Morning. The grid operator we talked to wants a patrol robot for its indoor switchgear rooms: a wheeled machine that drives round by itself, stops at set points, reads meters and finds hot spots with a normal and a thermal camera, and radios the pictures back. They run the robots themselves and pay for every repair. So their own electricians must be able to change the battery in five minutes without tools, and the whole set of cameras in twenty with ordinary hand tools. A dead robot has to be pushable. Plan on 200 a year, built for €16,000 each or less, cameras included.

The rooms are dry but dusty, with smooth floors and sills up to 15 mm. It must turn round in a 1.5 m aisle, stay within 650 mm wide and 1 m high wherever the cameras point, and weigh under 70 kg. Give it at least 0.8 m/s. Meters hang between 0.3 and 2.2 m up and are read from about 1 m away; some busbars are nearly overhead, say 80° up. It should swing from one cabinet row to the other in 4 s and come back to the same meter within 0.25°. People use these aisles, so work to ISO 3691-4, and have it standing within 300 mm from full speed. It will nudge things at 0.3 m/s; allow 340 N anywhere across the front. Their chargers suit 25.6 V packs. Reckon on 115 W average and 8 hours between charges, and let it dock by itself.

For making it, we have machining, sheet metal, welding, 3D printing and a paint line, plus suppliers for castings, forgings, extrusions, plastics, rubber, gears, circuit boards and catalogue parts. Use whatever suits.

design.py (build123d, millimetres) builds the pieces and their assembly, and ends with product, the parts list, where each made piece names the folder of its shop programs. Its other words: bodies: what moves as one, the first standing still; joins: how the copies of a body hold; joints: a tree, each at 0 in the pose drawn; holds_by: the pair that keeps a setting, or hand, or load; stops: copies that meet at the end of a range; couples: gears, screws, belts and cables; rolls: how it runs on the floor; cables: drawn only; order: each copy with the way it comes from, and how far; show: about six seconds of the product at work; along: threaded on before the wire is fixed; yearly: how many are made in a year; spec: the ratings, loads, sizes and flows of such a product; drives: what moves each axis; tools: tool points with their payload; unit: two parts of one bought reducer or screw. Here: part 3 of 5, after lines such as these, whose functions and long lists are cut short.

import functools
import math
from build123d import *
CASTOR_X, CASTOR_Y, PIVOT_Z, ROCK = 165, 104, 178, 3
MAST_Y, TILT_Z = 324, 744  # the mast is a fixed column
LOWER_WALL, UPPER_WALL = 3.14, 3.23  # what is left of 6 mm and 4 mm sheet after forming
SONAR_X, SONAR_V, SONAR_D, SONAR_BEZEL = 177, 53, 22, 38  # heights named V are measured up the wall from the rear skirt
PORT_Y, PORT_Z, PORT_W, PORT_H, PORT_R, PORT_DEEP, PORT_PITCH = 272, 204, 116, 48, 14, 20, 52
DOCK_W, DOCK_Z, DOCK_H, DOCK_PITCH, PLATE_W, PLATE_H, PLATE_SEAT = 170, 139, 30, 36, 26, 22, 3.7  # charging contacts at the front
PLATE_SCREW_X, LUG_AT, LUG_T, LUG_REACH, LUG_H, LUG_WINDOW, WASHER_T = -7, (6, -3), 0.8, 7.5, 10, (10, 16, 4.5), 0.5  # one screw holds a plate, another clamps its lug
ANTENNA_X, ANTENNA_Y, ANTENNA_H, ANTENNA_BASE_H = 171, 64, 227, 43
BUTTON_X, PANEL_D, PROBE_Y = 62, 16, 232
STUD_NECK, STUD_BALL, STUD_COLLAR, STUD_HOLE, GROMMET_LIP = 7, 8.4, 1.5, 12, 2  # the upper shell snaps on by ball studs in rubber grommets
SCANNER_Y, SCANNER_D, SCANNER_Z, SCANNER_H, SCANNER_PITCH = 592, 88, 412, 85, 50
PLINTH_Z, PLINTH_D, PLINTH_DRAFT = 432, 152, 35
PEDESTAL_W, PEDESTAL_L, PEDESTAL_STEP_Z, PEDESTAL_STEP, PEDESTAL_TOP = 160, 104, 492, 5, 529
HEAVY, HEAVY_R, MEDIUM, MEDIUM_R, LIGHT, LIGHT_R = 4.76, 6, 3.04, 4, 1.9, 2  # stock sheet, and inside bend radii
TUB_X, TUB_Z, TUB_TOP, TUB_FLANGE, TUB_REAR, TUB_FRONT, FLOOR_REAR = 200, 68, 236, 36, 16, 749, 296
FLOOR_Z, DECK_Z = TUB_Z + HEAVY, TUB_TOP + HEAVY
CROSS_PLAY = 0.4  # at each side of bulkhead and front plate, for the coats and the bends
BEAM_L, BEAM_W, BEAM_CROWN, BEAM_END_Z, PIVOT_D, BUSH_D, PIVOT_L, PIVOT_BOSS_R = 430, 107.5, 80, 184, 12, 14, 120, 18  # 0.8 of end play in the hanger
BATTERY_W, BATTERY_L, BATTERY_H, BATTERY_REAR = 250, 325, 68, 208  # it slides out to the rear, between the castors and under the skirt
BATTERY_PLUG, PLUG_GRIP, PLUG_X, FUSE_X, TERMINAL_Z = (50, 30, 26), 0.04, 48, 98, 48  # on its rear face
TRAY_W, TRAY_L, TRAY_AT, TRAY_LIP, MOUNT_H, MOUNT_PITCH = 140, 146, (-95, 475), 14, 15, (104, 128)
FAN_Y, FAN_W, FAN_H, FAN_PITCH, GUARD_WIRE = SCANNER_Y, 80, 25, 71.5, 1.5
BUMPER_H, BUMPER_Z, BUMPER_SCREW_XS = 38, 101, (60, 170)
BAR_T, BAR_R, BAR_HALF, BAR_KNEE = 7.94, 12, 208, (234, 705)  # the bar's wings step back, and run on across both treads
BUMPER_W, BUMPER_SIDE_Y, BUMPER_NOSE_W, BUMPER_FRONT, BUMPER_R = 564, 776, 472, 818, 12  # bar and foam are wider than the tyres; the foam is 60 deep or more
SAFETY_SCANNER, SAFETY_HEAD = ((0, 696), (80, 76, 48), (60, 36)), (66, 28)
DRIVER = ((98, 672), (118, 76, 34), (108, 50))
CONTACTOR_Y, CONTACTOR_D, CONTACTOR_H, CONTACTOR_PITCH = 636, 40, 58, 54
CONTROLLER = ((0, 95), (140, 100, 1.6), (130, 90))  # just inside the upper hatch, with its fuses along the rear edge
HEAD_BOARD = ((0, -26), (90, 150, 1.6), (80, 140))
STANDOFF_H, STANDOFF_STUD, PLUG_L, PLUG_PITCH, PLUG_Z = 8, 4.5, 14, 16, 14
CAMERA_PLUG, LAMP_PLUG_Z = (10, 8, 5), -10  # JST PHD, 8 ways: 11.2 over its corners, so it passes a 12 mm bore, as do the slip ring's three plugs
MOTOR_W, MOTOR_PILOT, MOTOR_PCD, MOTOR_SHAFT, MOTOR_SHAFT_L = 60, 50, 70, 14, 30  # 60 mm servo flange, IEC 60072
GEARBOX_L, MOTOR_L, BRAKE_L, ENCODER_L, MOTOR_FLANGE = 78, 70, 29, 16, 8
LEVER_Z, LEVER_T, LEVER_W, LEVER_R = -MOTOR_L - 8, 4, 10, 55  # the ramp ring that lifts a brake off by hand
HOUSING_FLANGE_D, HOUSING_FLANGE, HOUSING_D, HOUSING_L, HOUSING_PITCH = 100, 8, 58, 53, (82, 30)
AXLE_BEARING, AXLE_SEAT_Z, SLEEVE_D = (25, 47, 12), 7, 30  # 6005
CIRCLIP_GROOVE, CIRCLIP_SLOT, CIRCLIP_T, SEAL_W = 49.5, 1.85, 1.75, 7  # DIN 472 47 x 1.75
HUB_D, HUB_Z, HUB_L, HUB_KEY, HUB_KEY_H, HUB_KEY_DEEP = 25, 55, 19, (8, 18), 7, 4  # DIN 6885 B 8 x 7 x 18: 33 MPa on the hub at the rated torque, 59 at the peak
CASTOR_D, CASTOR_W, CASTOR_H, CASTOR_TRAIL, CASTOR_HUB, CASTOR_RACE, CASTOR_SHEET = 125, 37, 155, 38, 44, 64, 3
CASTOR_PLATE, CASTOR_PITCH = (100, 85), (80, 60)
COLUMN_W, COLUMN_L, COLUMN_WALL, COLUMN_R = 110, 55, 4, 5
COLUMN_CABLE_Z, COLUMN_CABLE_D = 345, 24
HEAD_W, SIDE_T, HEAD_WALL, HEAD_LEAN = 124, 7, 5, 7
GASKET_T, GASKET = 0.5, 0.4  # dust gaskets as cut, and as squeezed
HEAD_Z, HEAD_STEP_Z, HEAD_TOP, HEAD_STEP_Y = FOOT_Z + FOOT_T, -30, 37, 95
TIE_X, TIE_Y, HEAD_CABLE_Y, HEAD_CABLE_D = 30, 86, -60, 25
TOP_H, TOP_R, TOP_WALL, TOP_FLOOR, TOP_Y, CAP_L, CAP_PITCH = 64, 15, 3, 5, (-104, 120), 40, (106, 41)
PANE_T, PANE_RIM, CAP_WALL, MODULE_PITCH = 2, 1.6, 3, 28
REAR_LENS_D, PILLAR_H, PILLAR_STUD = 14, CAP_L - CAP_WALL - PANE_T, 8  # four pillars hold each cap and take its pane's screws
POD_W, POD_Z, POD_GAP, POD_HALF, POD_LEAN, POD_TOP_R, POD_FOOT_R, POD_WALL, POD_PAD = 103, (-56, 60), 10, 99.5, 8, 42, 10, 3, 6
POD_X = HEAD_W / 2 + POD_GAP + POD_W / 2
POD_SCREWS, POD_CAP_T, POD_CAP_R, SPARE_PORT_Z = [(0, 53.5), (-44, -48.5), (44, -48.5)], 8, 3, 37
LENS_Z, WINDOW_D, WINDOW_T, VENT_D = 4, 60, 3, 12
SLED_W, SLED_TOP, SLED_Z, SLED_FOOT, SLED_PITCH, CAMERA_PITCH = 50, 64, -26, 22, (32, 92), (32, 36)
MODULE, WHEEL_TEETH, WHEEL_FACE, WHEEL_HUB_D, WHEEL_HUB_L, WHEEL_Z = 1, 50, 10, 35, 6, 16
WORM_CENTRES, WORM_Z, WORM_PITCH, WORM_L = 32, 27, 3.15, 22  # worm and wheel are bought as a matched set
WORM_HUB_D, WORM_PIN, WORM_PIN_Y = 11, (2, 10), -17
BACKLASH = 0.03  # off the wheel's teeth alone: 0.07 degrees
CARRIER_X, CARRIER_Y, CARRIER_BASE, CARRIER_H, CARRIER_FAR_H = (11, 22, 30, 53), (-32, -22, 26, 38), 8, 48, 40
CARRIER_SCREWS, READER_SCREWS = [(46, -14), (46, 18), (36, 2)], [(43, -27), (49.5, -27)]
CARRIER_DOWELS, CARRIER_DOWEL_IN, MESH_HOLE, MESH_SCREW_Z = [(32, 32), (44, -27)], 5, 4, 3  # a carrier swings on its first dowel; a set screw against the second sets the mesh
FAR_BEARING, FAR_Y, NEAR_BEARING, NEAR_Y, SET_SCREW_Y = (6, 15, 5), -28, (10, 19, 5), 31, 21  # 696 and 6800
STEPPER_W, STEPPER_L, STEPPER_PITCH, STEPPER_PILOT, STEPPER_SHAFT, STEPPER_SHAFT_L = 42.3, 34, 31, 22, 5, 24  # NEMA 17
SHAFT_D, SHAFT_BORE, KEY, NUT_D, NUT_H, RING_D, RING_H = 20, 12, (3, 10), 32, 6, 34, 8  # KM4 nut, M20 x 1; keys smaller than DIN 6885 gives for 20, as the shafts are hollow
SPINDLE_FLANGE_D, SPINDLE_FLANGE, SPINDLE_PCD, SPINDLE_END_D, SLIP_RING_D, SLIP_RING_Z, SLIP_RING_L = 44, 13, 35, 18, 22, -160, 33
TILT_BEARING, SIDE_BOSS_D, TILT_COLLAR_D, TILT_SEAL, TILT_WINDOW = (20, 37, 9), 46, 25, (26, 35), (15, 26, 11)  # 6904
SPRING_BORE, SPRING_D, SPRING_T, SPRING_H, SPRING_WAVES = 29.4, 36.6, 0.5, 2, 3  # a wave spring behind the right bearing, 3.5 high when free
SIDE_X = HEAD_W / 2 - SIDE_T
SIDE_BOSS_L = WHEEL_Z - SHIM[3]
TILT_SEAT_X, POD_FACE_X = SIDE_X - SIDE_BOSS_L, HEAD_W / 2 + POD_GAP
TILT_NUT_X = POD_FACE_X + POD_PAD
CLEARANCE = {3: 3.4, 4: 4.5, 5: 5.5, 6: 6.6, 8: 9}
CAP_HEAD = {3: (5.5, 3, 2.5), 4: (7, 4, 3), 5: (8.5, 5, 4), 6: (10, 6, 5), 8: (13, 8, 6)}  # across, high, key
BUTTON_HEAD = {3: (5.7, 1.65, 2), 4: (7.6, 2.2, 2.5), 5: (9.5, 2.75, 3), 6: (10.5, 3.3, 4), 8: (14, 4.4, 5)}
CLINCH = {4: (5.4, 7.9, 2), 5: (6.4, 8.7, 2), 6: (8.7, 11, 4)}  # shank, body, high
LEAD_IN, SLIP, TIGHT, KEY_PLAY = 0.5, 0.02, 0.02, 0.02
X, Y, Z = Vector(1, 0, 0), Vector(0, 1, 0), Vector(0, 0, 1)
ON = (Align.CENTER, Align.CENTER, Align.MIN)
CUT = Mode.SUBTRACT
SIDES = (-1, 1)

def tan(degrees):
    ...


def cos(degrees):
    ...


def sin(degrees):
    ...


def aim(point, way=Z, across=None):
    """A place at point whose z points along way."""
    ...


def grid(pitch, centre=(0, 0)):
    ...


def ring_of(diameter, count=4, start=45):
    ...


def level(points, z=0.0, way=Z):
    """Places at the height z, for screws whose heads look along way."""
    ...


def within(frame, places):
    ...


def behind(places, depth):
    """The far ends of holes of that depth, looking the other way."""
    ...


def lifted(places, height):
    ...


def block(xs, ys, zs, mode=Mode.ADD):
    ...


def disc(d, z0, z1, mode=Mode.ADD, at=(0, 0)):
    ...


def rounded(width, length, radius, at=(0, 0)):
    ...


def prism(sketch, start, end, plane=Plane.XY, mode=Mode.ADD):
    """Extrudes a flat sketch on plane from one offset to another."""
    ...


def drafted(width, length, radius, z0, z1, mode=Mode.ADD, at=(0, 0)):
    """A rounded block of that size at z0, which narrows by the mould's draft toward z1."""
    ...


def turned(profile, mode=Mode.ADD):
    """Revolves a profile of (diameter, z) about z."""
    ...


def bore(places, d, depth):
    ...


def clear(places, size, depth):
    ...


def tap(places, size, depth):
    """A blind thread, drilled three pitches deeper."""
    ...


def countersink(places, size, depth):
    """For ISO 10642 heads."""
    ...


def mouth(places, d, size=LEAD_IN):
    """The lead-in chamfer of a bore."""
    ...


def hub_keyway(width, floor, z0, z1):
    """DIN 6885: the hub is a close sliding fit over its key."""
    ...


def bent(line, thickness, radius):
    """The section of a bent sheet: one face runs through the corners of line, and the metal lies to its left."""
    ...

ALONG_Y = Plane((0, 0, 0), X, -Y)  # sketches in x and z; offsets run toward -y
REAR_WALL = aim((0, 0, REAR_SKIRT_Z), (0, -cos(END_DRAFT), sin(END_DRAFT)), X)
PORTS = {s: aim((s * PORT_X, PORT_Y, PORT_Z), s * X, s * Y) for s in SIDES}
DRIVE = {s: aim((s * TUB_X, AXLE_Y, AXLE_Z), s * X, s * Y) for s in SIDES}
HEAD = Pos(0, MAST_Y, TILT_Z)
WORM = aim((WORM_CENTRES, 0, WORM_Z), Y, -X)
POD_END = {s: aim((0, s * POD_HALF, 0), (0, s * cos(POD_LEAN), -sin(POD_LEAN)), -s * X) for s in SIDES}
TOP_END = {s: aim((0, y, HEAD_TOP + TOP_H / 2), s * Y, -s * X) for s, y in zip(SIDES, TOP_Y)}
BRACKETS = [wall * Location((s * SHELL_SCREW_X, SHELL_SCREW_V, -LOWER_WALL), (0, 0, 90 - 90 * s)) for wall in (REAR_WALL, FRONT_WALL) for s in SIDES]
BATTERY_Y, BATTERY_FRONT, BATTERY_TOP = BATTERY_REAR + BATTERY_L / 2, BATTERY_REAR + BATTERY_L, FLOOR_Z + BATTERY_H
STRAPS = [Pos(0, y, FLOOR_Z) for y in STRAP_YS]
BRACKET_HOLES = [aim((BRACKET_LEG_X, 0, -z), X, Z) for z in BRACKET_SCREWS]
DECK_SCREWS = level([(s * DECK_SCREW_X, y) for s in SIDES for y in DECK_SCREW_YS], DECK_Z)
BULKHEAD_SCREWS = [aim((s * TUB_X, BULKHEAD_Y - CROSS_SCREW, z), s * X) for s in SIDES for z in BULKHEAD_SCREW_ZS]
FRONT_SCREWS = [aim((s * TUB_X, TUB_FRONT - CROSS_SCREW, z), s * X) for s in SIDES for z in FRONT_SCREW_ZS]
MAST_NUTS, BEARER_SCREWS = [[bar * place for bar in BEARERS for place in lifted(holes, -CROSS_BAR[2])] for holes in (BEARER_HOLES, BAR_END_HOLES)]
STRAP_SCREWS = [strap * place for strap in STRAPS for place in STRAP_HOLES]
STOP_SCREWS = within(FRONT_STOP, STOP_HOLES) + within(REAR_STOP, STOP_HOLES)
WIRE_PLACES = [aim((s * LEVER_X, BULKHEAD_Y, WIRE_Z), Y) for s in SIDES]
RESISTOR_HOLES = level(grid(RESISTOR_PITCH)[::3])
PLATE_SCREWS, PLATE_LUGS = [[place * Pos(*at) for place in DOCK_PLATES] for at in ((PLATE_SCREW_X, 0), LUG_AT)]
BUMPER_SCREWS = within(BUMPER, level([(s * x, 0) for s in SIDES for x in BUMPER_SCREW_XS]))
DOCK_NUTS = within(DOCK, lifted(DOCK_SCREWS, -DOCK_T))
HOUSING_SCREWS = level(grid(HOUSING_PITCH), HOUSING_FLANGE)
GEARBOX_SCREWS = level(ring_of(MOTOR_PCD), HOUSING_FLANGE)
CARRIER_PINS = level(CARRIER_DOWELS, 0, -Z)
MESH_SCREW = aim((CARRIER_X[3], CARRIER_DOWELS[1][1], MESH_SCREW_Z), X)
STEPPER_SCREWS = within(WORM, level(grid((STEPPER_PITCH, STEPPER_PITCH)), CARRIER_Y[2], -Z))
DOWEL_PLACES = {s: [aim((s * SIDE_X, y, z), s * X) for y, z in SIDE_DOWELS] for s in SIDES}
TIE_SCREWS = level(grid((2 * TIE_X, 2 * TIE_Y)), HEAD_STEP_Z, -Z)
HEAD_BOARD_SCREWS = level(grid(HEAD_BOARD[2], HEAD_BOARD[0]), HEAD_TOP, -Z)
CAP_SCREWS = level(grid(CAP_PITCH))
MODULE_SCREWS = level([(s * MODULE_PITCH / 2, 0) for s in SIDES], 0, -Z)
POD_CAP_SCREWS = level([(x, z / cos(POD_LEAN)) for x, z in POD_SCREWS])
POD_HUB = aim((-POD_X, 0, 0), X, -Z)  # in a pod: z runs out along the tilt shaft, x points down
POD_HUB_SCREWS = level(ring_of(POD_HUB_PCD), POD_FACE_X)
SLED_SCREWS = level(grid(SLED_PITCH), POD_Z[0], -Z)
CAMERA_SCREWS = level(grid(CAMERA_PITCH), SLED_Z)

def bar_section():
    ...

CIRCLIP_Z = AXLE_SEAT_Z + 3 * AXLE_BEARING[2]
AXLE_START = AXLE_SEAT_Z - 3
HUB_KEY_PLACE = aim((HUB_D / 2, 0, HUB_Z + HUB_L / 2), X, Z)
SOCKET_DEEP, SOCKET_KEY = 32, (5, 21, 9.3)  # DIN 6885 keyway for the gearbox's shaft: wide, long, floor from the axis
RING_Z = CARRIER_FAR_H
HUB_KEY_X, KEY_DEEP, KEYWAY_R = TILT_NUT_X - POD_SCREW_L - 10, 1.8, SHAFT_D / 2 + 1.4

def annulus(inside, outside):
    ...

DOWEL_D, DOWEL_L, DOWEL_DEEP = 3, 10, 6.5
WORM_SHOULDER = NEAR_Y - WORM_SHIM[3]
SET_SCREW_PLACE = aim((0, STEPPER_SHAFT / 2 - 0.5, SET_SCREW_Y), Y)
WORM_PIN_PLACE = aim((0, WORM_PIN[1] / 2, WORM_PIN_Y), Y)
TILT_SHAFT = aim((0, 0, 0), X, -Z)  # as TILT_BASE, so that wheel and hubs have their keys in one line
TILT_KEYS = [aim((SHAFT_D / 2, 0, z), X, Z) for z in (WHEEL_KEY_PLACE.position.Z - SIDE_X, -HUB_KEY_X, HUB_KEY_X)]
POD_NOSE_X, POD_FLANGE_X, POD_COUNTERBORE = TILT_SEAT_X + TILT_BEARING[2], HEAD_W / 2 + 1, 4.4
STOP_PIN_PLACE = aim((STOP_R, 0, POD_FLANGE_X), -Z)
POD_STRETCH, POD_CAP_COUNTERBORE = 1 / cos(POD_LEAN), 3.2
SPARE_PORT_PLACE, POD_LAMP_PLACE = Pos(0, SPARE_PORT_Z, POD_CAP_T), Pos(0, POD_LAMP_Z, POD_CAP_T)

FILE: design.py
# ---- Top housing
def top_section():
    with BuildSketch() as room:
        RectangleRounded(HEAD_W - 2 * TOP_WALL, TOP_H - 2 * TOP_WALL, TOP_R - TOP_WALL)
        with Locations((0, -TOP_H / 2)):
            Rectangle(HEAD_W, 2 * TOP_FLOOR, mode=CUT)
        with Locations(*grid(CAP_PITCH)):
            Circle(7, mode=CUT)
    with BuildSketch() as section:
        RectangleRounded(HEAD_W, TOP_H, TOP_R)
        add(room.sketch.faces().sort_by(SortBy.AREA)[-1], mode=CUT)
    return section.sketch


def make_top_housing():
    with BuildPart() as housing:
        prism(top_section(), TOP_Y[0] - TOP_Y[1], 0, TOP_END[1])
        for s in SIDES:
            tap(within(TOP_END[s], CAP_SCREWS), 3, 8)
        bore(lifted(TIE_SCREWS, HEAD_STEP_Z - HEAD_TOP), 4, TOP_FLOOR)
        bore([aim((0, HEAD_CABLE_Y, HEAD_TOP), -Z)], HEAD_CABLE_D, TOP_FLOOR)
        countersink(HEAD_BOARD_SCREWS, 3, TOP_FLOOR)
    return housing.part


def pane_outline(grow=0.0):
    return rounded(HEAD_W - 2 * (PANE_RIM - grow), TOP_H - 2 * (PANE_RIM - grow), TOP_R - PANE_RIM + grow)


def make_top_cap():
    """The same bezel closes both ends: the lamp stands in the front one, the rear camera in the other."""
    with BuildPart() as cap:
        drafted(HEAD_W, TOP_H, TOP_R, CAP_L - 1, 0)
        prism(rounded(HEAD_W, TOP_H, TOP_R), CAP_L - 1, CAP_L)
        fillet(cap.faces().sort_by(Axis.Z)[-1].edges(), 0.9)
        prism(pane_outline(), CAP_L - PANE_T, CAP_L, mode=CUT)
        drafted(HEAD_W - 2 * CAP_WALL, TOP_H - 2 * CAP_WALL, TOP_R - CAP_WALL, CAP_L - PANE_T, CAP_WALL, CUT)
        fillet(cap.edges().filter_by_position(Axis.Z, CAP_WALL - 0.01, CAP_WALL + 0.01), 0.8)
        clear(lifted(CAP_SCREWS, CAP_WALL) + MODULE_SCREWS, 3, CAP_WALL)
        disc(14, 0, CAP_WALL, CUT)
    return cap.part


def make_front_pane():
    with BuildPart() as pane:
        prism(pane_outline(-0.2), 0, PANE_T)
        clear(lifted(CAP_SCREWS, PANE_T), 3, PANE_T)
    return pane.part


def make_rear_pane():
    with BuildPart() as pane:
        prism(pane_outline(-0.2), 0, PANE_T)
        clear(lifted(CAP_SCREWS, PANE_T), 3, PANE_T)
        disc(REAR_LENS_D + 0.6, 0, PANE_T, CUT)
    return pane.part


# ---- Circuit boards
BOARD_HOLE = ((0, HEAD_CABLE_Y - HEAD_BOARD[0][1]), HEAD_CABLE_D + 1)  # the head's leads come up through the board


def board(size, pitch, hole=None):
    with BuildPart() as bare:
        prism(rounded(size[0], size[1], 3), 0, size[2])
        bore(level(grid(pitch), size[2]), 3.2, size[2])
        if hole:
            disc(hole[1], 0, size[2], CUT, hole[0])
    return bare.part


def make_controller_board():
    return board(*CONTROLLER[1:])


def make_head_board():
    return board(*HEAD_BOARD[1:], BOARD_HOLE)


# ---- Standard parts
def socket(af, top, depth):
    with BuildSketch() as hexagon:
        RegularPolygon(af / 2, 6, major_radius=False)
    prism(hexagon.sketch, top - depth, top, mode=CUT)


def hexagon(af, z0, z1):
    with BuildSketch() as sketch:
        RegularPolygon(af / 2, 6, major_radius=False)
    prism(sketch.sketch, z0, z1)


def make_screw(standard, size, length):
    tip = [(size, 0.1 * size - length), (0.8 * size, -length), (0, -length)]
    with BuildPart() as screw:
        if standard == "ISO4762":
            across, high, key = CAP_HEAD[size]
            turned([(0, high), (across - 0.6, high), (across, high - 0.3), (across, 0), (size, 0), *tip])
            socket(key, high, 0.55 * high)
        elif standard == "ISO7380":
            across, high, key = BUTTON_HEAD[size]
            turned([(0, high), (0.5 * across, high), (0.82 * across, 0.6 * high), (across, 0.15 * high), (across, 0), (size, 0), *tip])
            socket(key, high, 0.6 * high)
        elif standard == "ISO10642":
            turned([(0, 0), (2.24 * size, 0), (size, -0.62 * size), *tip])
            socket(BUTTON_HEAD[size][2], 0, 0.45 * size)
        else:
            turned([(0, 0), (size, 0), *tip])
            socket(size / 2, 0, 0.5 * size)
    return screw.part


def make_lock_nut(size, af, flats, high):
    with BuildPart() as nut:
        hexagon(af, 0, flats)
        turned([(0, high), (0.8 * af, high), (0.94 * af, flats), (af, flats), (1.16 * af, flats - size / 10), (1.16 * af, size / 10), (af, 0), (0, 0)], Mode.INTERSECT)
        turned([(0, high), (0.8 * af, high), (0.94 * af, flats), (0, flats)])
        disc(size, 0, high, CUT)
    return nut.part


def make_clinch_nut(size):
    shank, across, high = CLINCH[size]
    with BuildPart() as nut:
        turned([(size, -0.9), (shank, -0.9), (shank, 0), (across, 0), (across, high), (size, high)])
    return nut.part


def make_ring(inside, outside, z0, z1):
    with BuildPart() as ring:
        prism(annulus(inside, outside), z0, z1)
    return ring.part


def make_wave_spring():
    """At its fitted height; the lower crests stand on z = 0."""
    rise = (SPRING_H - SPRING_T) / 2
    with BuildLine() as rims:
        for d in (SPRING_BORE, SPRING_D):
            Spline(*[(d / 2 * cos(a), d / 2 * sin(a), rise * (1 + cos(SPRING_WAVES * a))) for a in range(0, 360, 10)], periodic=True)
    with BuildPart() as spring:
        extrude(Face.make_surface_from_curves(*rims.edges()), amount=SPRING_T, dir=Z)
    return spring.part


def make_slotted_nut(size, outside, high):
    with BuildPart() as nut:
        prism(annulus(size, outside), 0, high)
        with PolarLocations(outside / 2, 4, 45):
            Box((outside - size) / 3, 0.13 * outside, 2 * high, mode=CUT)
    return nut.part


def make_inner_ring(d, outside, width):
    return make_ring(d, d + 0.32 * (outside - d), 0, width)


def make_outer_ring(d, outside, width):
    gap, land = d + 0.32 * (outside - d) + 0.2, outside - 0.32 * (outside - d)
    with BuildPart() as ring:
        turned([(gap, 0.3), (land, 0.3), (land, 0), (outside, 0), (outside, width), (land, width), (land, width - 0.3), (gap, width - 0.3)])
    return ring.part


def make_shaft_seal(d, outside):
    """DIN 3760 A; the closed side is on z = 0."""
    room = outside - d
    with BuildPart() as seal:
        turned([(outside - 0.6, 0), (outside, 0.7), (outside, SEAL_W), (d + 0.75 * room, SEAL_W), (d + 0.75 * room, 2), (d + 0.45 * room, 2), (d + 0.45 * room, 6.5), (d + 0.2 * room, 6.5), (d, 5.3), (d, 4.8), (d + 0.2 * room, 2), (d + 0.2 * room, 0)])
    return seal.part


def make_circlip():
    with BuildSketch() as flat:
        Circle(CIRCLIP_GROOVE / 2)
        with Locations((0, -0.9)):
            Circle(CIRCLIP_GROOVE / 2 - 3.5, mode=CUT)
        with Locations((-6.5, -20.7), (6.5, -20.7)):
            Circle(2.8)
            Circle(1.25, mode=CUT)
        Rectangle(7.3, CIRCLIP_GROOVE, align=(Align.CENTER, Align.MAX), mode=CUT)
    with BuildPart() as ring:
        prism(flat.sketch, 0, CIRCLIP_T)
    return ring.part


def make_key(width, length):
    with BuildPart() as key:
        with BuildSketch():
            SlotOverall(length, width)
        extrude(amount=width)
    return key.part


def make_wheel_key():
    with BuildPart() as key:
        Box(*HUB_KEY[::-1], HUB_KEY_H, align=ON)
    return key.part


def make_spring_pin(d, length):
    with BuildPart() as pin:
        turned([(0.6 * d, 0), (0.8 * d, 0), (d, -0.45), (d, 0.45 - length), (0.8 * d, -length), (0.6 * d, -length)])
        block((-0.12, 0.12), (-d, 0), (-length, 0), CUT)
    return pin.part


def make_thumb_screw():
    with BuildPart() as screw:
        turned([(0, 11.5), (19, 11.5), (20, 11), (20, 7.5), (10, 7.5), (10, 0), (5, 0), (5, -11.5), (4, -12), (0, -12)])
    return screw.part


def make_ball_stud():
    neck = -STUD_COLLAR - 2 * GROMMET_LIP - LOWER_WALL
    with BuildPart() as stud:
        turned([(0, 6), (5, 6), (5, 0), (12, 0), (12, -STUD_COLLAR), (STUD_NECK, -STUD_COLLAR), (STUD_NECK, neck), (STUD_BALL, neck - 1), (STUD_BALL, neck - 3), (5, neck - 6), (0, neck - 6)])
        socket(3, neck - 3, 3)
    return stud.part


def make_wire_adjuster():
    with BuildPart() as adjuster:
        hexagon(8, 0, 10)
        disc(6, -16, 0)
        disc(3.6, -16, 10, CUT)
    return adjuster.part


def make_pivot_bolt():
    with BuildPart() as bolt:
        turned([(0, 9), (18, 9), (18, 0), (PIVOT_D - 0.04, 0), (PIVOT_D - 0.04, -PIVOT_L), (10, -PIVOT_L), (10, -PIVOT_L - 16), (0, -PIVOT_L - 16)])
        socket(6, 9, 5)
    return bolt.part


def make_pivot_bush():
    with BuildPart() as bush:
        turned([(PIVOT_D + 0.02, 1), (20, 1), (20, 0), (BUSH_D, 0), (BUSH_D, -6), (PIVOT_D + 0.02, -6)])
    return bush.part


def make_rubber_mount():
    with BuildPart() as mount:
        disc(15, 0, MOUNT_H)
        disc(4, -8, 0)
        disc(4, MOUNT_H - 5, MOUNT_H, CUT)
    return mount.part


def make_standoff(high, deep, stud=0):
    with BuildPart() as standoff:
        hexagon(5.5, 0, high)
        disc(3, high - deep, high, CUT)
        if stud:
            disc(3, -stud, 0)
    return standoff.part

def make_grommet(hole, wall):
    with BuildPart() as grommet:
        turned([(hole - 5, GROMMET_LIP), (hole + 5, GROMMET_LIP), (hole + 5, 0), (hole, 0), (hole, -wall), (hole + 3, -wall), (hole - 1, -wall - GROMMET_LIP), (hole - 5, -wall - GROMMET_LIP)])
    return grommet.part


def make_shaft_grommet():
    with BuildPart() as grommet:
        for grow, z0, z1, mode in ((0, -6, 0, Mode.ADD), (2, 0, 1, Mode.ADD), (-2, -6, 1, CUT)):
            with BuildSketch() as oval:
                SlotOverall(TILT_WINDOW[1] + grow, TILT_WINDOW[2] + grow)
            prism(oval.sketch, z0, z1, mode=mode)
    return grommet.part


# ---- Bought drive parts
def servo_flange(z0, z1):
    with BuildSketch() as square:
        Rectangle(MOTOR_W, MOTOR_W)
        chamfer(square.vertices(), 3)
    prism(square.sketch, z0, z1)


def keyed_shaft(start):
    disc(MOTOR_SHAFT, start, MOTOR_SHAFT_L)
    block((0, SOCKET_KEY[2] - 0.3), (-SOCKET_KEY[0] / 2, SOCKET_KEY[0] / 2), (AXLE_START + 1, AXLE_START + SOCKET_KEY[1] - 1))


def make_gearbox_case():
    with BuildPart() as case:
        servo_flange(-12, 0)
        servo_flange(-GEARBOX_L, 22 - GEARBOX_L)
        disc(MOTOR_W - 2, -GEARBOX_L, 0)
        disc(MOTOR_PILOT - SLIP, 0, 3)
        disc(MOTOR_PILOT, -GEARBOX_L, -10, CUT)
        disc(17.2, -10, 3, CUT)
        bore(level(ring_of(MOTOR_PCD)) + level(ring_of(MOTOR_PCD), -GEARBOX_L, -Z), 5, 10)
    return case.part


def make_gearbox_output():
    with BuildPart() as output:
        disc(MOTOR_PILOT - 0.4, -32, -10.2)
        disc(17, -11, 3)
        keyed_shaft(0)
    return output.part


def make_gearbox_input():
    with BuildPart() as sun:
        disc(12, -47, -32.5)
        disc(28, 6 - GEARBOX_L, -46)
        disc(MOTOR_SHAFT, -GEARBOX_L, MOTOR_SHAFT_L - GEARBOX_L + 0.5, CUT)
        block((0, SOCKET_KEY[2]), (-SOCKET_KEY[0] / 2, SOCKET_KEY[0] / 2), (-GEARBOX_L, MOTOR_SHAFT_L - GEARBOX_L), CUT)
    return sun.part


def make_motor_case():
    with BuildPart() as case:
        servo_flange(-MOTOR_L, 0)
        bore(level(ring_of(MOTOR_PCD + 4), -MOTOR_FLANGE), 14, MOTOR_L)
        disc(MOTOR_PILOT - SLIP, 0, 3)
        disc(54, -MOTOR_L, -MOTOR_FLANGE, CUT)
        disc(MOTOR_SHAFT + 0.2, -MOTOR_FLANGE, 3, CUT)
        clear(level(ring_of(MOTOR_PCD)), 5, MOTOR_FLANGE)
    return case.part


def make_motor_stator():
    return make_ring(29, 54, 8 - MOTOR_L, -16)


def make_motor_rotor():
    with BuildPart() as rotor:
        keyed_shaft(-20)
        disc(28, 10 - MOTOR_L, -18)
        disc(8, -MOTOR_L - BRAKE_L - 8, -20)
    return rotor.part


def make_motor_brake():
    with BuildPart() as brake:
        turned([(8.2, -MOTOR_L), (56, -MOTOR_L), (56, -MOTOR_L - 5), (50, -MOTOR_L - 5), (50, -MOTOR_L - 11), (56, -MOTOR_L - 11), (56, -MOTOR_L - BRAKE_L), (8.2, -MOTOR_L - BRAKE_L)])
    return brake.part


def make_brake_lever():
    """A ring in the brake's waist; turned by its arm, it wedges the armature off the disc."""
    with BuildSketch() as flat:
        Circle(28)
        with Locations((0, LEVER_R / 2)):
            SlotCenterToCenter(LEVER_R, LEVER_W, rotation=90)
        Circle(25.1, mode=CUT)
    with BuildPart() as lever:
        prism(flat.sketch, LEVER_Z - LEVER_T / 2, LEVER_Z + LEVER_T / 2)
    return lever.part


MOTOR_PLUGS = [(x, 29, -MOTOR_L - BRAKE_L - ENCODER_L / 2) for x in (-14, 0, 14)]  # phases, brake, encoder


def make_motor_encoder():
    top = -MOTOR_L - BRAKE_L
    with BuildPart() as encoder:
        disc(42, top - ENCODER_L, top)
        for x, y, z in MOTOR_PLUGS:
            block((x - 6, x + 6), (8, y), (z - 6, z + 6))
        disc(8.2, top - 9, top, CUT)
    return encoder.part


WHEEL_PITCH_R = WHEEL_TEETH * WORM_PITCH / 2 / math.pi
WORM_R = WORM_CENTRES - WHEEL_PITCH_R
WHEEL_R = WHEEL_PITCH_R + 1.5 * MODULE


def half_thread(r):
    """Half the width of the worm's thread, at that radius."""
    return WORM_PITCH / 4 - (r - WORM_R) * tan(20)


def make_worm():
    """One start, right hand, 20 degree flanks, hardened and ground; bore H7."""
    start, hub_end = -5 * WORM_PITCH, FAR_Y + FAR_BEARING[2]
    flank = [(r, WORM_PITCH / 2 - half_thread(r)) for r in (WORM_R - 1.25 * MODULE, WORM_R + 1.3 * MODULE)]
    with BuildPart() as groove:
        with BuildSketch(Plane.XZ):
            Polygon(*[(r, -z) for r, z in flank], *flank[::-1], align=None)
        sweep(path=Edge.make_helix(WORM_PITCH, WORM_PITCH, WORM_R), is_frenet=True)
    with BuildPart() as worm:
        with Locations(Rot(0, 0, 45)):
            Cylinder(WORM_R + MODULE, WORM_L)
        for turn in range(1, 9):
            add(groove.part.moved(Pos(0, 0, start + turn * WORM_PITCH)), mode=CUT)
        turned([(0, hub_end), (8.5, hub_end), (WORM_HUB_D, hub_end + 2), (WORM_HUB_D, 0), (0, 0)])
        disc(FAR_BEARING[0] + SLIP / 2, hub_end, WORM_L / 2, CUT)
        bore(lifted([WORM_PIN_PLACE], 1), WORM_PIN[0], WORM_PIN[1] + 2)
    return worm.part


def wheel_gap(z):
    """A gap of the wheel at the height z above the worm's axis: the worm's section there, rolled on the pitch circle as a rack."""
    def flank(u, side):
        r = math.hypot(u, z)
        y = side * (half_thread(r) + BACKLASH / 2) + WORM_PITCH * math.atan2(z, u) / 2 / math.pi
        slope = side * tan(20) * u / r + WORM_PITCH * z / r ** 2 / 2 / math.pi
        contact = (u - WORM_R) / slope
        return Vector(WORM_CENTRES - u, contact).rotate(Axis.Z, math.degrees((y - contact) / WHEEL_PITCH_R))
    root, rim = math.sqrt((WORM_R + 1.25 * MODULE) ** 2 - z ** 2), WORM_CENTRES - WHEEL_R
    flanks = [[flank(root + (rim - root) * k / 4, side) for k in range(5)] for side in SIDES]
    with BuildSketch(Plane.XY.offset(z)) as gap:
        with BuildLine():
            for points in flanks:
                Spline(*points)
            for k in (0, -1):
                Line(flanks[0][k], flanks[1][k])
        make_face()
    return gap.sketch


def make_worm_wheel():
    """Throated, so that each tooth bears on the worm along a line; it comes bored and keyed."""
    middle, length = WHEEL_HUB_L + WHEEL_FACE / 2, WHEEL_HUB_L + WHEEL_FACE
    with BuildPart() as gap:
        loft([wheel_gap(k * (WHEEL_FACE + 0.4) / 4) for k in range(-2, 3)])
    with BuildPart() as wheel:
        disc(2 * WHEEL_R, WHEEL_HUB_L, length)
        with Locations((0, 0, middle)):
            Torus(WORM_CENTRES, WORM_R - MODULE, mode=CUT)
            with PolarLocations(0, WHEEL_TEETH, 180 / WHEEL_TEETH):
                add(gap.part, mode=CUT)
        disc(WHEEL_HUB_D, 0, WHEEL_HUB_L)
        disc(SHAFT_D, 0, length, CUT)
        mouth([aim((0, 0, 0), -Z)], SHAFT_D)
        hub_keyway(KEY[0], KEYWAY_R, 0, length)
    return wheel.part


def make_stepper_case():
    with BuildSketch() as square:
        Rectangle(STEPPER_W, STEPPER_W)
        chamfer(square.vertices(), 4.5)
    with BuildPart() as case:
        prism(square.sketch, -STEPPER_L, 0)
        disc(STEPPER_PILOT, 0, 2)
        disc(15, 1, 2, CUT)
        disc(STEPPER_SHAFT + 0.2, 2 - STEPPER_L, 2, CUT)
        block((-8, 8), (0, STEPPER_W / 2 + 6), (-STEPPER_L, 8 - STEPPER_L))  # socket and plug
        bore(level(grid((STEPPER_PITCH, STEPPER_PITCH))), 3, 4.5)
    return case.part


def make_stepper_shaft():
    with BuildPart() as shaft:
        disc(STEPPER_SHAFT, 9 - STEPPER_L, STEPPER_SHAFT_L)
        block((-3, 3), (STEPPER_SHAFT / 2 - 0.5, 3), (STEPPER_SHAFT_L - 15, STEPPER_SHAFT_L), CUT)
    return shaft.part


def make_read_head():
    with BuildPart() as head:
        block((CARRIER_X[1], CARRIER_X[3]), CARRIER_Y[:2], (RING_Z, RING_Z + 2))
        with Locations(Rot(0, 0, -45) * Pos(RING_D / 2 + 9, 0, RING_Z)):
            Box(16, 12, RING_H, align=ON)
        clear(level(READER_SCREWS, RING_Z + 2), 3, 2)
    return head.part


def make_slip_ring_stator():
    with BuildPart() as stator:
        disc(SLIP_RING_D, 0, SLIP_RING_L)
        disc(17, -16, 0)  # plug of the head's cables
        disc(8.2, 6, SLIP_RING_L, CUT)
        disc(12.2, 6, SLIP_RING_L - 4, CUT)
    return stator.part


def make_slip_ring_rotor():
    with BuildPart() as rotor:
        disc(8, 6.2, SLIP_RING_L + 12)
        disc(12, 6.2, SLIP_RING_L - 4.1)
    return rotor.part


CASTOR_AXLE = Location((-CASTOR_TRAIL, 0, CASTOR_D / 2 - CASTOR_H), (90, 0, 0))
CASTOR_CROWN = -CASTOR_SHEET - 11


def make_castor_plate():
    floor = CASTOR_CROWN - CASTOR_SHEET - 0.2
    with BuildPart() as plate:
        prism(rounded(*CASTOR_PLATE, 7.5), -CASTOR_SHEET, 0)
        clear(level(grid(CASTOR_PITCH)), 8, CASTOR_SHEET)
        turned([(0, -1), (46, -1), (46, -CASTOR_SHEET), (59, -8), (12, -8), (12, floor), (18, floor), (12, floor - 3), (0, floor - 3)])  # upper race and king pin
    return plate.part


def make_castor_fork():
    half, (x, _, z) = CASTOR_HUB / 2 + CASTOR_SHEET, CASTOR_AXLE.position
    with BuildSketch() as side:
        with Locations((x, z)):
            Circle(13)
        with Locations((0, CASTOR_CROWN - 5.5)):
            Rectangle(CASTOR_RACE, 11)
        make_hull()
    with BuildPart() as fork:
        prism(bent([(half, -CASTOR_H), (half, CASTOR_CROWN), (-half, CASTOR_CROWN), (-half, -CASTOR_H)], CASTOR_SHEET, 4.5), -CASTOR_D, CASTOR_D, Plane.YZ)
        prism(side.sketch, -CASTOR_D, CASTOR_D, ALONG_Y, Mode.INTERSECT)
        turned([(0, CASTOR_CROWN), (CASTOR_RACE, CASTOR_CROWN), (59, -8.2), (0, -8.2)])  # lower race
        disc(12.2, -25, 0, CUT)
        with Locations(CASTOR_AXLE):
            Cylinder(5, 2 * half + 16)
        with BuildSketch() as head:
            RegularPolygon(8, 6, major_radius=False)
        for s in SIDES:
            prism(head.sketch, s * half, s * (half + 6.5), CASTOR_AXLE)
    return fork.part


def make_castor_hub():
    with BuildPart() as hub:
        half = [(10.2, CASTOR_HUB / 2 - 0.2), (22, CASTOR_HUB / 2 - 0.2), (26, 9), (78, 9), (82, CASTOR_W / 2 - 1), (92, CASTOR_W / 2 - 1)]
        turned([*half, *[(d, -z) for d, z in half[::-1]]])
    return hub.part


def make_castor_tyre():
    with BuildPart() as tyre:
        prism(annulus(92, CASTOR_D), -CASTOR_W / 2, CASTOR_W / 2)
        fillet([e for e in tyre.edges().filter_by(GeomType.CIRCLE) if e.radius > 50], 9)
    return tyre.part


# ---- Bought electric parts
def plug_row(count):
    return [(k - (count - 1) / 2) * PLUG_PITCH for k in range(count)]


def make_unit(unit, plugs, rear_plugs=0, screw=3, fins=0):
    """A cased unit with threads underneath and rows of plugged sockets on its front and rear."""
    _, (width, length, high), pitch = unit
    with BuildPart() as case:
        prism(rounded(width, length, 4), 0, high)
        for s, count in zip(SIDES, (rear_plugs, plugs)):
            for x in plug_row(count):
                block((x - 5.5, x + 5.5), (0, s * (length / 2 + PLUG_L)), (PLUG_Z - 5, PLUG_Z + 5))
        if fins:
            with Locations((0, 0, high)), GridLocations(width / (fins + 1), 0, fins, 1):
                Box(6, length, 20, mode=CUT)
        bore(level(grid(pitch), 0, -Z), screw, 7)
    return case.part


DRIVER_PLUGS = [*[(x, -20) for x in plug_row(5)], (0, 20)]  # supply, phases, encoder, CAN, safety inputs; the encoder's signals to the relay


def make_motor_driver():
    _, (width, length, high), pitch = DRIVER
    with BuildPart() as driver:
        prism(rounded(width, length, 3), 0, 3)
        prism(rounded(width - 22, length, 3), 0, high)
        with Locations(*level(DRIVER_PLUGS, high)):
            Box(12, 12, PLUG_L, align=ON)
        clear(level(grid(pitch), 3), 4, 3)
    return driver.part


def make_contactor():
    with BuildPart() as contactor:
        prism(rounded(16, CONTACTOR_PITCH + 12, 6), 0, 3)
        disc(CONTACTOR_D, 0, CONTACTOR_H)
        for at in ((-11, 0), (11, 0), (0, 12)):
            disc(11, CONTACTOR_H, CONTACTOR_H + 12, at=at)
        clear(level([(0, s * CONTACTOR_PITCH / 2) for s in SIDES], 3), 4, 3)
    return contactor.part


def make_resistor():
    with BuildPart() as resistor:
        block((-13.5, 13.5), (-14, 14), (0, 2))
        block((-13.5, 13.5), (-6.5, 6.5), (0, 14))
        block((-25, 25), (-1.5, 1.5), (6, 9))
        clear(lifted(RESISTOR_HOLES, 2), 3, 2)
    return resistor.part


TERMINALS = {x: aim((x, -BATTERY_L / 2, TERMINAL_Z), -Y, X) for x in (-FUSE_X, -PLUG_X, PLUG_X, FUSE_X)}  # logic fuse, charge plug, supply plug, drive fuse
SOCKET_IN, FUSE_D = 12, 22


def make_battery():
    with BuildPart() as battery:
        Box(BATTERY_W, BATTERY_L, BATTERY_H, align=ON)
        fillet(battery.edges(), 5)
        for s in SIDES:
            prism(rounded(BATTERY_PLUG[0] - 6, BATTERY_PLUG[2] - 6, 3), -SOCKET_IN, 0, TERMINALS[s * PLUG_X], CUT)
            bore([TERMINALS[s * FUSE_X]], FUSE_D - 6, 2 * SOCKET_IN + 1)
        prism(rounded(36, 40, 6, (0, -BATTERY_L / 2 - 12)), TERMINAL_Z - 4, TERMINAL_Z + 4)  # its grip
        prism(rounded(24, 24, 4, (0, -BATTERY_L / 2 - 12)), TERMINAL_Z - 4, TERMINAL_Z + 4, mode=CUT)
    return battery.part


def make_battery_plug():
    width, deep, high = BATTERY_PLUG
    with BuildPart() as plug:
        prism(rounded(width, high, 4), 0, deep)
        prism(rounded(width - 6 + PLUG_GRIP, high - 6 + PLUG_GRIP, 3), -SOCKET_IN, 0)
    return plug.part


def make_battery_fuse():
    with BuildPart() as carrier:
        turned([(0, 10), (FUSE_D - 2, 10), (FUSE_D, 9), (FUSE_D, 0), (FUSE_D - 6, 0), (FUSE_D - 6, -2 * SOCKET_IN), (0, -2 * SOCKET_IN)])
    return carrier.part


def make_ring_lug():
    with BuildPart() as lug:
        disc(8, 0, LUG_T)
        block((-2, 2), (-LUG_REACH, 0), (0, LUG_T))
        disc(4.5, 0, LUG_H, at=(0, -LUG_REACH))
        disc(4.3, 0, LUG_T, CUT)
    return lug.part


def make_fan():
    with BuildPart() as fan:
        prism(rounded(FAN_W, FAN_W, 5), 0, FAN_H)
        prism(annulus(32, FAN_W - 4), 3, FAN_H, mode=CUT)
        disc(FAN_W - 4, 0, 3, CUT)
        with PolarLocations(0, 2, 45, 180):
            Box(FAN_W, 4, 3.2, align=ON)
        with Locations((0, 0, 14)), PolarLocations(26, 7), Locations(Rot(40, 0, 0)):
            Box(21, 20, 1.2)
        clear(level(grid((FAN_PITCH, FAN_PITCH)), FAN_H), 4, FAN_H)
    return fan.part


def make_fan_guard():
    with BuildSketch() as wires:
        for d in (24, 42, 60, 78):
            add(annulus(d - 3, d))
        with PolarLocations(0, 2, 45, 180):
            Rectangle(FAN_PITCH * math.sqrt(2), 1.5)
        with Locations(*grid((FAN_PITCH, FAN_PITCH))):
            Circle(4)
            Circle(CLEARANCE[4] / 2, mode=CUT)
    with BuildPart() as guard:
        prism(wires.sketch, 0, GUARD_WIRE)
    return guard.part


def make_scanner():
    with BuildPart() as scanner:
        turned([(0, -16), (18, -16), (18, 0), (SCANNER_D, 0), (SCANNER_D, 28), (SCANNER_D - 2, 28), (SCANNER_D - 4, SCANNER_H), (0, SCANNER_H)])
        bore(level(grid((SCANNER_PITCH, SCANNER_PITCH)), 0, -Z), 4, 8)
    return scanner.part


def make_safety_scanner():
    """It hangs under the deck, head down."""
    _, (width, length, high), pitch = SAFETY_SCANNER
    d, low = SAFETY_HEAD
    with BuildPart() as scanner:
        prism(rounded(width, length, 8), -high, 0)
        turned([(0, -high), (d, -high), (d - 6, -high - low), (0, -high - low)])
        block((-5.5, 5.5), (-length / 2 - PLUG_L, 0), (-PLUG_Z - 5, 5 - PLUG_Z))
        bore(level(grid(pitch)), 4, 8)
    return scanner.part


def make_panel_part(front, thread, deep, back=None):
    """A part that is held in a panel by a ring nut: its profile before the panel, its thread, and what lies behind."""
    with BuildPart() as piece:
        turned([*front, (thread, 0), (thread, -12), (back or thread - 2, -12), (back or thread - 2, -deep), (0, -deep)])
    return piece.part


def make_antenna_base():
    return make_panel_part([(0, 20), (19, 20), (19, ANTENNA_BASE_H), (23, ANTENNA_BASE_H), (23, 8), (25, 7), (25, 0)], PANEL_D, 30, 12)


def make_antenna_rod():
    with BuildPart() as rod:
        turned([(0, ANTENNA_H), (17, ANTENNA_H), (23, ANTENNA_BASE_H + 25), (23, ANTENNA_BASE_H), (18.9, ANTENNA_BASE_H), (18.9, 21), (0, 21)])
        fillet(rod.edges().sort_by(Axis.Z)[-1], 6)
    return rod.part


def make_stop_body():
    return make_panel_part([(0, -1), (13.4, -1), (13.4, 5), (20, 5), (20, 0)], PANEL_D, 30)


def make_stop_head():
    with BuildPart() as head:
        disc(30, 13, 27)
        fillet(head.edges().sort_by(Axis.Z)[-1], 6)
        disc(13.1, 3, 13)
    return head.part


def make_status_lamp():
    return make_panel_part([(0, 24), (14, 23), (24, 19), (29, 12), (30, 0)], PANEL_D, 30)


def make_climate_probe():
    return make_panel_part([(0, 5), (14, 5), (18, 2), (18, 0)], 12, 24)


def make_main_switch():
    return make_panel_part([(0, 7), (13, 7), (13, 3), (20, 3), (22, 0)], PANEL_D, 17)


def make_charge_socket():
    return make_panel_part([(0, 2), (13, 2), (13, 11), (19, 11), (19, 2), (22, 2), (22, 0)], PANEL_D, 17)


def make_release_body():
    with BuildPart() as body:
        add(make_panel_part([(0, 4), (20, 4), (22, 0)], PANEL_D, 26))
        disc(8.2, -26, 4, CUT)
    return body.part


def make_release_knob():
    with BuildPart() as knob:
        turned([(0, 18), (26, 18), (28, 17), (28, 14), (12, 11), (12, 4), (8, 4), (8, -21), (0, -21)])
    return knob.part


def make_pod_lamp():
    return make_panel_part([(0, 5), (14, 5), (20, 3), (22, 0)], PANEL_D, 26)


def make_sonar_bezel():
    return make_panel_part([(0, 1), (20, 1), (20, 5), (SONAR_BEZEL - 6, 5), (SONAR_BEZEL, 2), (SONAR_BEZEL, 0)], SONAR_D, 24)


def make_sonar_face():
    with BuildPart() as face:
        disc(20, 1, 4.5)
    return face.part


def make_vent():
    with BuildPart() as vent:
        turned([(0, 4), (13, 4), (16, 2.5), (16, 0), (VENT_D, 0), (VENT_D, -7), (0, -7)])
    return vent.part


def make_safety_edge():
    """A foam bumper with contact strips under its skin, bonded on the bar."""
    half = [(BUMPER_W / 2, BAR_KNEE[1]), (BUMPER_W / 2, BUMPER_SIDE_Y), (BUMPER_NOSE_W / 2, BUMPER_FRONT)]
    with BuildSketch() as plan:
        Polygon(*half, *[(-x, y) for x, y in half[::-1]], align=None)
        fillet([v for v in plan.vertices() if v.Y > BAR_KNEE[1]], BUMPER_R)
        add(bar_section(), mode=CUT)
    with BuildPart() as edge:
        prism(plan.sketch.faces().sort_by(Axis.Y)[-1], BUMPER_Z - BUMPER_H / 2, BUMPER_Z + BUMPER_H / 2)
        bore(lifted(BUMPER_SCREWS, BUMPER_FRONT - TUB_FRONT), 11, BUMPER_FRONT - TUB_FRONT)
    return edge.part


def make_camera(width, high, rear, front, lens):
    with BuildPart() as camera:
        block((-width / 2, width / 2), (rear, front), (SLED_Z, SLED_Z + high))
        with Locations(aim((0, front, LENS_Z), Y)):
            Cylinder(lens / 2, POD_HALF - 8 - front, align=ON)
        with Locations(*[(0, rear - CAMERA_PLUG[1] / 2, z) for z in (LENS_Z, LAMP_PLUG_Z)]):  # the plugs of its lead and of the pod's lamp
            Box(*CAMERA_PLUG)
        bore(behind(CAMERA_SCREWS, 0), 3, 6)
    return camera.part


def make_cap_module(lens, high):
    """A lamp or a small camera behind a pane of the top housing."""
    with BuildPart() as module:
        prism(rounded(44, 44, 6), 0, 16)
        disc(lens, 16, high)
        disc(10, -10, 0)  # plug
        bore(MODULE_SCREWS, 3, 6)
    return module.part


def make_window():
    with BuildPart() as window:
        disc(WINDOW_D, 0, WINDOW_T)
    return window.part


def make_pin(d, length):
    with BuildPart() as pin:
        disc(d, 0, length)
    return pin.part


# ---- Where each copy stands, what it moves with, and the order in which it goes in
# Screws, set screws and shaft nuts that run in metal go in with medium threadlocker; worms and seal lips are greased
PLACES, BODIES, JOINS, FASTENERS = {}, {"chassis": []}, [], {}
SCREW_NAMES = {"ISO4762": "Cap screw", "ISO7380": "Button screw", "ISO10642": "Countersunk screw", "ISO4026": "Set screw"}
HERE = Location()


def copy(piece, place, body):
    PLACES.setdefault(piece, []).append(place)
    BODIES.setdefault(body, []).append(name := f"{piece}-{len(PLACES[piece])}")
    return name


def last(piece):
    return f"{piece}-{len(PLACES[piece])}"


def toward(place, way):
    return [round(v, 5) + 0.0 for v in (place * Pos(way)).position - place.position]


def fit(piece, places=HERE, way=Z, travel=40, body="chassis", join=None):
    """The steps that put copies of a piece in, each from the side way of its own place. join: (piece or copy, how)."""
    steps = {}
    for place in places if isinstance(places, list) else [places]:
        name = copy(piece, place, body)
        if join:
            JOINS.append([name, last(join[0]) if join[0] in PLACES else join[0], join[1]])
        steps.setdefault(tuple(toward(place, way)), []).append(name)
    return [{"put": names, "from": list(side), "travel": travel} for side, names in steps.items()]


def unit(parts, place, way=Z, travel=40):
    """The step that puts in a bought unit; parts: its pieces, and the body of each."""
    return [{"put": [copy(piece, place, body) for piece, body in parts.items()], "from": toward(place, way), "travel": travel}]


def screws(standard, size, length, places, body="chassis"):
    piece = f"{SCREW_NAMES[standard]} M{size}x{length}"
    FASTENERS[piece] = (standard, size, length)
    return fit(piece, places, Z, length + 2, body)


def clinch(size, places, sheet):
    return fit(f"Clinch nut M{size}", places, Z, 4, join=(sheet, "press"))


def bearing(name, place, inner, outer, way, travel, shaft=None, seat=None):
    steps = unit({f"{name} inner ring": inner, f"{name} outer ring": outer}, place, way, travel)
    JOINS.extend([last(f"{name} {ring} ring"), other, "press"] for ring, other in (("inner", shaft), ("outer", seat)) if other)
    return steps


def aside(name, steps, way, travel, place=HERE):
    """What is built as a group first, and then put in."""
    return [{"group": name, "steps": steps}, {"put": [f"@{name}"], "from": toward(place, way), "travel": travel}]


def panel_part(piece, places, wall, nut="Ring nut M16", body="chassis"):
    return [*fit(piece, places, body=body), *fit(nut, behind(places, wall), travel=32, body=body)]


def drive_module(s, side):
    at, wheel, rotor, n = DRIVE[s], f"{side} wheel", f"{side} rotor", 1 + (s > 0)
    motor, width = at * Pos(0, 0, -GEARBOX_L), AXLE_BEARING[2]
    seats = dict(inner=wheel, outer="chassis", way=Z, travel=70, shaft=f"Axle-{n}", seat=f"Axle housing-{n}")
    steps = [
        *fit("Axle housing", at),
        *aside(f"{side} axle", [
            *fit("Axle", at, body=wheel),
            *bearing("Axle bearing", at * Pos(0, 0, AXLE_SEAT_Z), **seats),
            *fit("Axle sleeve", at * Pos(0, 0, AXLE_SEAT_Z + width), Z, 60, wheel),
            *bearing("Axle bearing", at * Pos(0, 0, AXLE_SEAT_Z + 2 * width), **seats)], Z, 55, at),
        *fit("Circlip", at * Pos(0, 0, CIRCLIP_Z), join=("Axle housing", "snap")),
        *fit("Axle sleeve", at * Pos(0, 0, CIRCLIP_Z), body=wheel),
        *fit("Axle seal", behind([at], -HOUSING_L), -Z, join=("Axle housing", "press")),
        *unit({"Gearbox case": "chassis", "Gearbox output": wheel, "Gearbox input": rotor}, at, -Z),
        *screws("ISO4762", 5, 16, within(at, GEARBOX_SCREWS)),
        *unit({"Motor case": "chassis", "Motor stator": "chassis", "Motor rotor": rotor, "Motor brake": "chassis", "Brake lever": f"{side} brake lever", "Motor encoder": "chassis"}, motor, -Z),
        *screws("ISO4762", 5, 16, within(motor, level(ring_of(MOTOR_PCD), -MOTOR_FLANGE, -Z)))]
    return [*aside(f"{side} drive", steps, Z, 200, at), *screws("ISO4762", 6, 20, within(at, HOUSING_SCREWS))]


def drive_wheel(s, side):
    at, wheel = DRIVE[s], f"{side} wheel"
    return [
        *fit("Wheel key", at * HUB_KEY_PLACE * Pos(0, 0, -HUB_KEY_DEEP), Z, 10, wheel),
        *aside(f"{side} tyre", [*fit("Wheel rim", at, body=wheel), *fit("Tyre", at, Z, 70, wheel, ("Wheel rim", "overmould"))], Z, 70, at),
        *fit("Wheel washer", at * Pos(0, 0, HUB_Z + HUB_L), body=wheel),
        *screws("ISO7380", 8, 20, [at * Pos(0, 0, HUB_Z + HUB_L + 3)], wheel)]


def castor(s, side):
    at = Pos(s * CASTOR_X, CASTOR_Y, CASTOR_H)
    fork, wheel = at * Rot(0, 0, 90), f"{side} castor wheel"
    names = [copy("Castor plate", at, "beam"), copy("Castor fork", fork, f"{side} castor fork"), copy("Castor hub", fork * CASTOR_AXLE, wheel), copy("Castor tyre", fork * CASTOR_AXLE, wheel)]
    return [{"put": names, "from": [0, 0, -1], "travel": 20}]


def worm_drive(axis, base, way, travel):
    at, worm, n = HEAD * base, f"{axis} worm", len(PLACES.get("Worm", [])) + 1
    seats = dict(inner=worm, outer="head", shaft=f"Worm shaft-{n}", seat=f"Worm carrier-{n}")
    return aside(f"{axis} drive", [
        *fit("Worm carrier", at, body="head"),
        *aside(f"{axis} worm and bearings", [
            *fit("Worm shaft", at * WORM, body=worm),
            *fit("Worm", at * WORM, -Z, 45, worm),
            *fit("Spring pin", at * WORM * WORM_PIN_PLACE, Z, 14, worm, ("Worm shaft", "press")),
            *bearing("Worm end bearing", at * WORM * Pos(0, 0, FAR_Y), way=-Z, travel=10, **seats),
            *fit("Worm shim", at * WORM * Pos(0, 0, WORM_SHOULDER), Z, 10, worm),
            *bearing("Worm bearing", at * WORM * Pos(0, 0, NEAR_Y), way=Z, travel=10, **seats)], Y, 70, at),
        *unit({"Stepper case": "head", "Stepper shaft": worm}, at * STEPPER, -Z, 30),
        *screws("ISO7380", 3, 16, within(at, STEPPER_SCREWS), "head"),  # their low heads clear the boss of the pan bearings
        *screws("ISO4026", 4, 5, lifted([at * WORM * SET_SCREW_PLACE], 5), worm),
        *fit("Read head", at, body="head"),
        *screws("ISO7380", 3, 6, within(at, level(READER_SCREWS, RING_Z + 2)), "head")], way, travel)


def mesh_setting(base, dowel, length, plate):
    """With its screws loose, a worm is pressed into mesh and backed off by the set screw until it runs free."""
    at = HEAD * base
    return [
        *fit(dowel, within(at, lifted(CARRIER_PINS, -CARRIER_DOWEL_IN)), Z, length + 2, "head", (plate, "press")),
        *screws("ISO4026", 3, 6, [at * MESH_SCREW * Pos(0, 0, CARRIER_DOWELS[1][0] + DOWEL_D / 2 + 6 - CARRIER_X[3])], "head")]


def side_plate_steps(s, plate):
    inside = TILT_BEARINGS[s]
    return [
        *fit(plate, HEAD, body="head"),
        *(bearing("Tilt bearing", inside, "pods", "head", -Z, 15, "Tilt shaft-1", f"{plate}-1") if s < 0 else
          fit("Wave spring", inside * Pos(0, 0, TILT_BEARING[2]), -Z, 15, "head")),
        *fit("Tilt seal", behind([inside], -SIDE_BOSS_L - SIDE_T), -Z, 15, "head", (plate, "press"))]


def side_joint(s):
    return [
        *fit("Dowel", lifted(within(HEAD, DOWEL_PLACES[s]), -DOWEL_L / 2), Z, 10, "head", ("Head body", "press")),
        *fit("Side gasket", HEAD * Location(Plane.YZ.offset(s * (SIDE_X - GASKET / 2) - GASKET / 2)), s * Z, 40, "head")]


def pod_key(s):
    return fit("Shaft key", HEAD * TILT_SHAFT * TILT_KEYS[1 + (s > 0)] * Pos(0, 0, -KEY_DEEP), Z, 6, "pods", ("Tilt shaft", "press"))


def pod(s, side, camera, window):
    at, straight = HEAD * Location((s * POD_X, 0, 0), (0, 0, 90 - 90 * s)), HEAD * Pos(s * POD_X, 0, 0)
    hub, front, rear = at * POD_HUB, at * POD_END[s], at * POD_END[-s]
    cap = f"{side.capitalize()} pod rear cap"
    steps = [
        *aside(f"{side} pod", [
            *fit("Pod tube", at, body="pods"),
            *aside(f"{side} hub", [
                *fit("Pod hub", hub, body="pods"),
                *fit("Stop pin", hub * STOP_PIN_PLACE * Pos(0, 0, 1 + POD_FLANGE_X - POD_FACE_X), Z, 14, "pods", ("Pod hub", "press"))], -Z, 15, hub),
            *screws("ISO4762", 4, 10, within(hub, behind(POD_HUB_SCREWS, POD_FACE_X - POD_FLANGE_X - POD_COUNTERBORE)), "pods")], s * X, 45),
        {"put": [copy("Pod screw", hub * Pos(0, 0, TILT_NUT_X), "pods")], "path": [[s * 15, 0, 0], [0, -140, 0]]},
        *fit("Vent", at * aim((POD_W / 2, 0, 0), X), Z, 10, "pods"),
        *aside(f"{side} camera", [
            *fit("Camera sled", straight, body="pods"),
            *fit(camera, straight, body="pods"),
            *screws("ISO7380", 3, 8, within(straight, behind(CAMERA_SCREWS, MEDIUM)), "pods")], Y, 190),
        *screws("ISO7380", 3, 6, within(at, SLED_SCREWS), "pods"),
        *fit("Pod gasket", [front, rear], Z, 10, "pods"),
        *aside(f"{side} front cap", [
            *fit("Pod front cap", front * Pos(0, 0, GASKET), body="pods"),
            *fit(window, front * Pos(0, LENS_Z, GASKET + POD_CAP_T - WINDOW_T), Z, 10, "pods", ("Pod front cap", "glue")),
            *panel_part("Pod lamp", [front * Pos(0, 0, GASKET) * POD_LAMP_PLACE], POD_CAP_T, body="pods")], Z, 40, front),
        *fit(cap, rear * Pos(0, 0, GASKET), body="pods"),
        *screws("ISO4762", 3, 12, [end * place for end in (front, rear) for place in lifted(POD_CAP_SCREWS, GASKET + POD_CAP_T - POD_CAP_COUNTERBORE)], "pods")]
    return steps + (screws("ISO7380", 5, 6, [rear * Pos(0, 0, GASKET) * SPARE_PORT_PLACE], "pods") if s < 0 else [])  # blanks a spare cable port


def top_cap(s, module, pane):
    at = HEAD * TOP_END[s]
    return [
        *aside(f"{module.lower()} bezel", [
            *fit("Top cap", at, body="head"),
            *fit(module, at * Pos(0, 0, CAP_WALL), Z, 50, "head"),
            *screws("ISO7380", 3, 8, within(at, MODULE_SCREWS), "head")], Z, 20, at),
        *fit("Pillar", within(at, lifted(CAP_SCREWS, CAP_WALL)), Z, 50, "head"),
        *fit(pane, at * Pos(0, 0, CAP_L - PANE_T), Z, 10, "head"),
        *screws("ISO7380", 3, 6, within(at, lifted(CAP_SCREWS, CAP_L)), "head")]


def stands(unit_sizes, z):
    return Pos(*unit_sizes[0], z)


def placed(piece, shape):
    return [place * shape for place in PLACES[piece]]


STEPPER = aim((WORM_CENTRES, CARRIER_Y[3], WORM_Z), -Y, X)
BATTERY = Pos(0, BATTERY_Y, FLOOR_Z)
DRIVERS = [Pos(s * DRIVER[0][0], DRIVER[0][1], FLOOR_Z) for s in SIDES]
PIVOT = aim((0, CASTOR_Y - PIVOT_L / 2, PIVOT_Z), -Y)
CHARGE_SOCKET, MAIN_SWITCH, RELEASE, RESET = [PORTS[s] * Pos(i * PORT_PITCH / 2, 0, -PORT_DEEP) for s in SIDES for i in SIDES]

LUGS = behind(PLATE_LUGS, PLATE_SEAT)
HOOD, BOOT = Pos(0, SCANNER_Y, PLINTH_Z), Pos(0, MAST_Y, PEDESTAL_TOP)
HATCHES = REAR_WALL * Pos(0, 0, -LOWER_WALL)
COLUMN_GROMMETS = [aim((0, MAST_Y + s * COLUMN_L / 2, COLUMN_CABLE_Z), s * Y) for s in SIDES]
HEAD_BOARD_Z = HEAD_TOP + TOP_FLOOR + STANDOFF_H
TILT_BEARINGS = {s: HEAD * aim((s * TILT_SEAT_X, 0, 0), s * X) for s in SIDES}
PAN_SEATS = dict(inner="chassis", outer="head", way=-Z, travel=45, shaft="Pan spindle-1", seat="Head foot-1")

CHASSIS_STEPS = [
    *fit("Chassis tub"),
    *clinch(5, behind(lifted(DECK_SCREWS + BEARER_SCREWS, -HEAVY) + STRAP_SCREWS + STOP_SCREWS, HEAVY), "Chassis tub"),
    *clinch(6, [place for s in SIDES for place in within(DRIVE[s], behind(HOUSING_SCREWS, HOUSING_FLANGE + HEAVY))], "Chassis tub"),
    *aside("bulkhead", [*fit("Bulkhead"), *clinch(5, behind(BULKHEAD_SCREWS, HEAVY + CROSS_PLAY + MEDIUM), "Bulkhead"), *clinch(6, behind(WIRE_PLACES, MEDIUM), "Bulkhead")], -Y, 400),
    *fit("Wire adjuster", behind(WIRE_PLACES, MEDIUM + CLINCH[6][2] + 4), Z, 18),
    *aside("front wall", [*fit("Front plate"), *clinch(5, behind(FRONT_SCREWS, HEAVY + CROSS_PLAY + MEDIUM) + behind(BUMPER_SCREWS, MEDIUM), "Front plate"), *clinch(4, behind(DOCK_NUTS, MEDIUM), "Front plate")], Y, 45),
    *screws("ISO7380", 5, 12, BULKHEAD_SCREWS + FRONT_SCREWS),
    *[step for k, place in enumerate(BRACKETS, 1) for step in aside(f"bracket {k}", [*fit("Shell bracket", place), *clinch(4, behind([place], MEDIUM), "Shell bracket")], X, 35, place)],
    *screws("ISO7380", 4, 8, [frame * place for frame in BRACKETS for place in BRACKET_HOLES]),
    *fit("Battery strap", STRAPS, Z, 180),
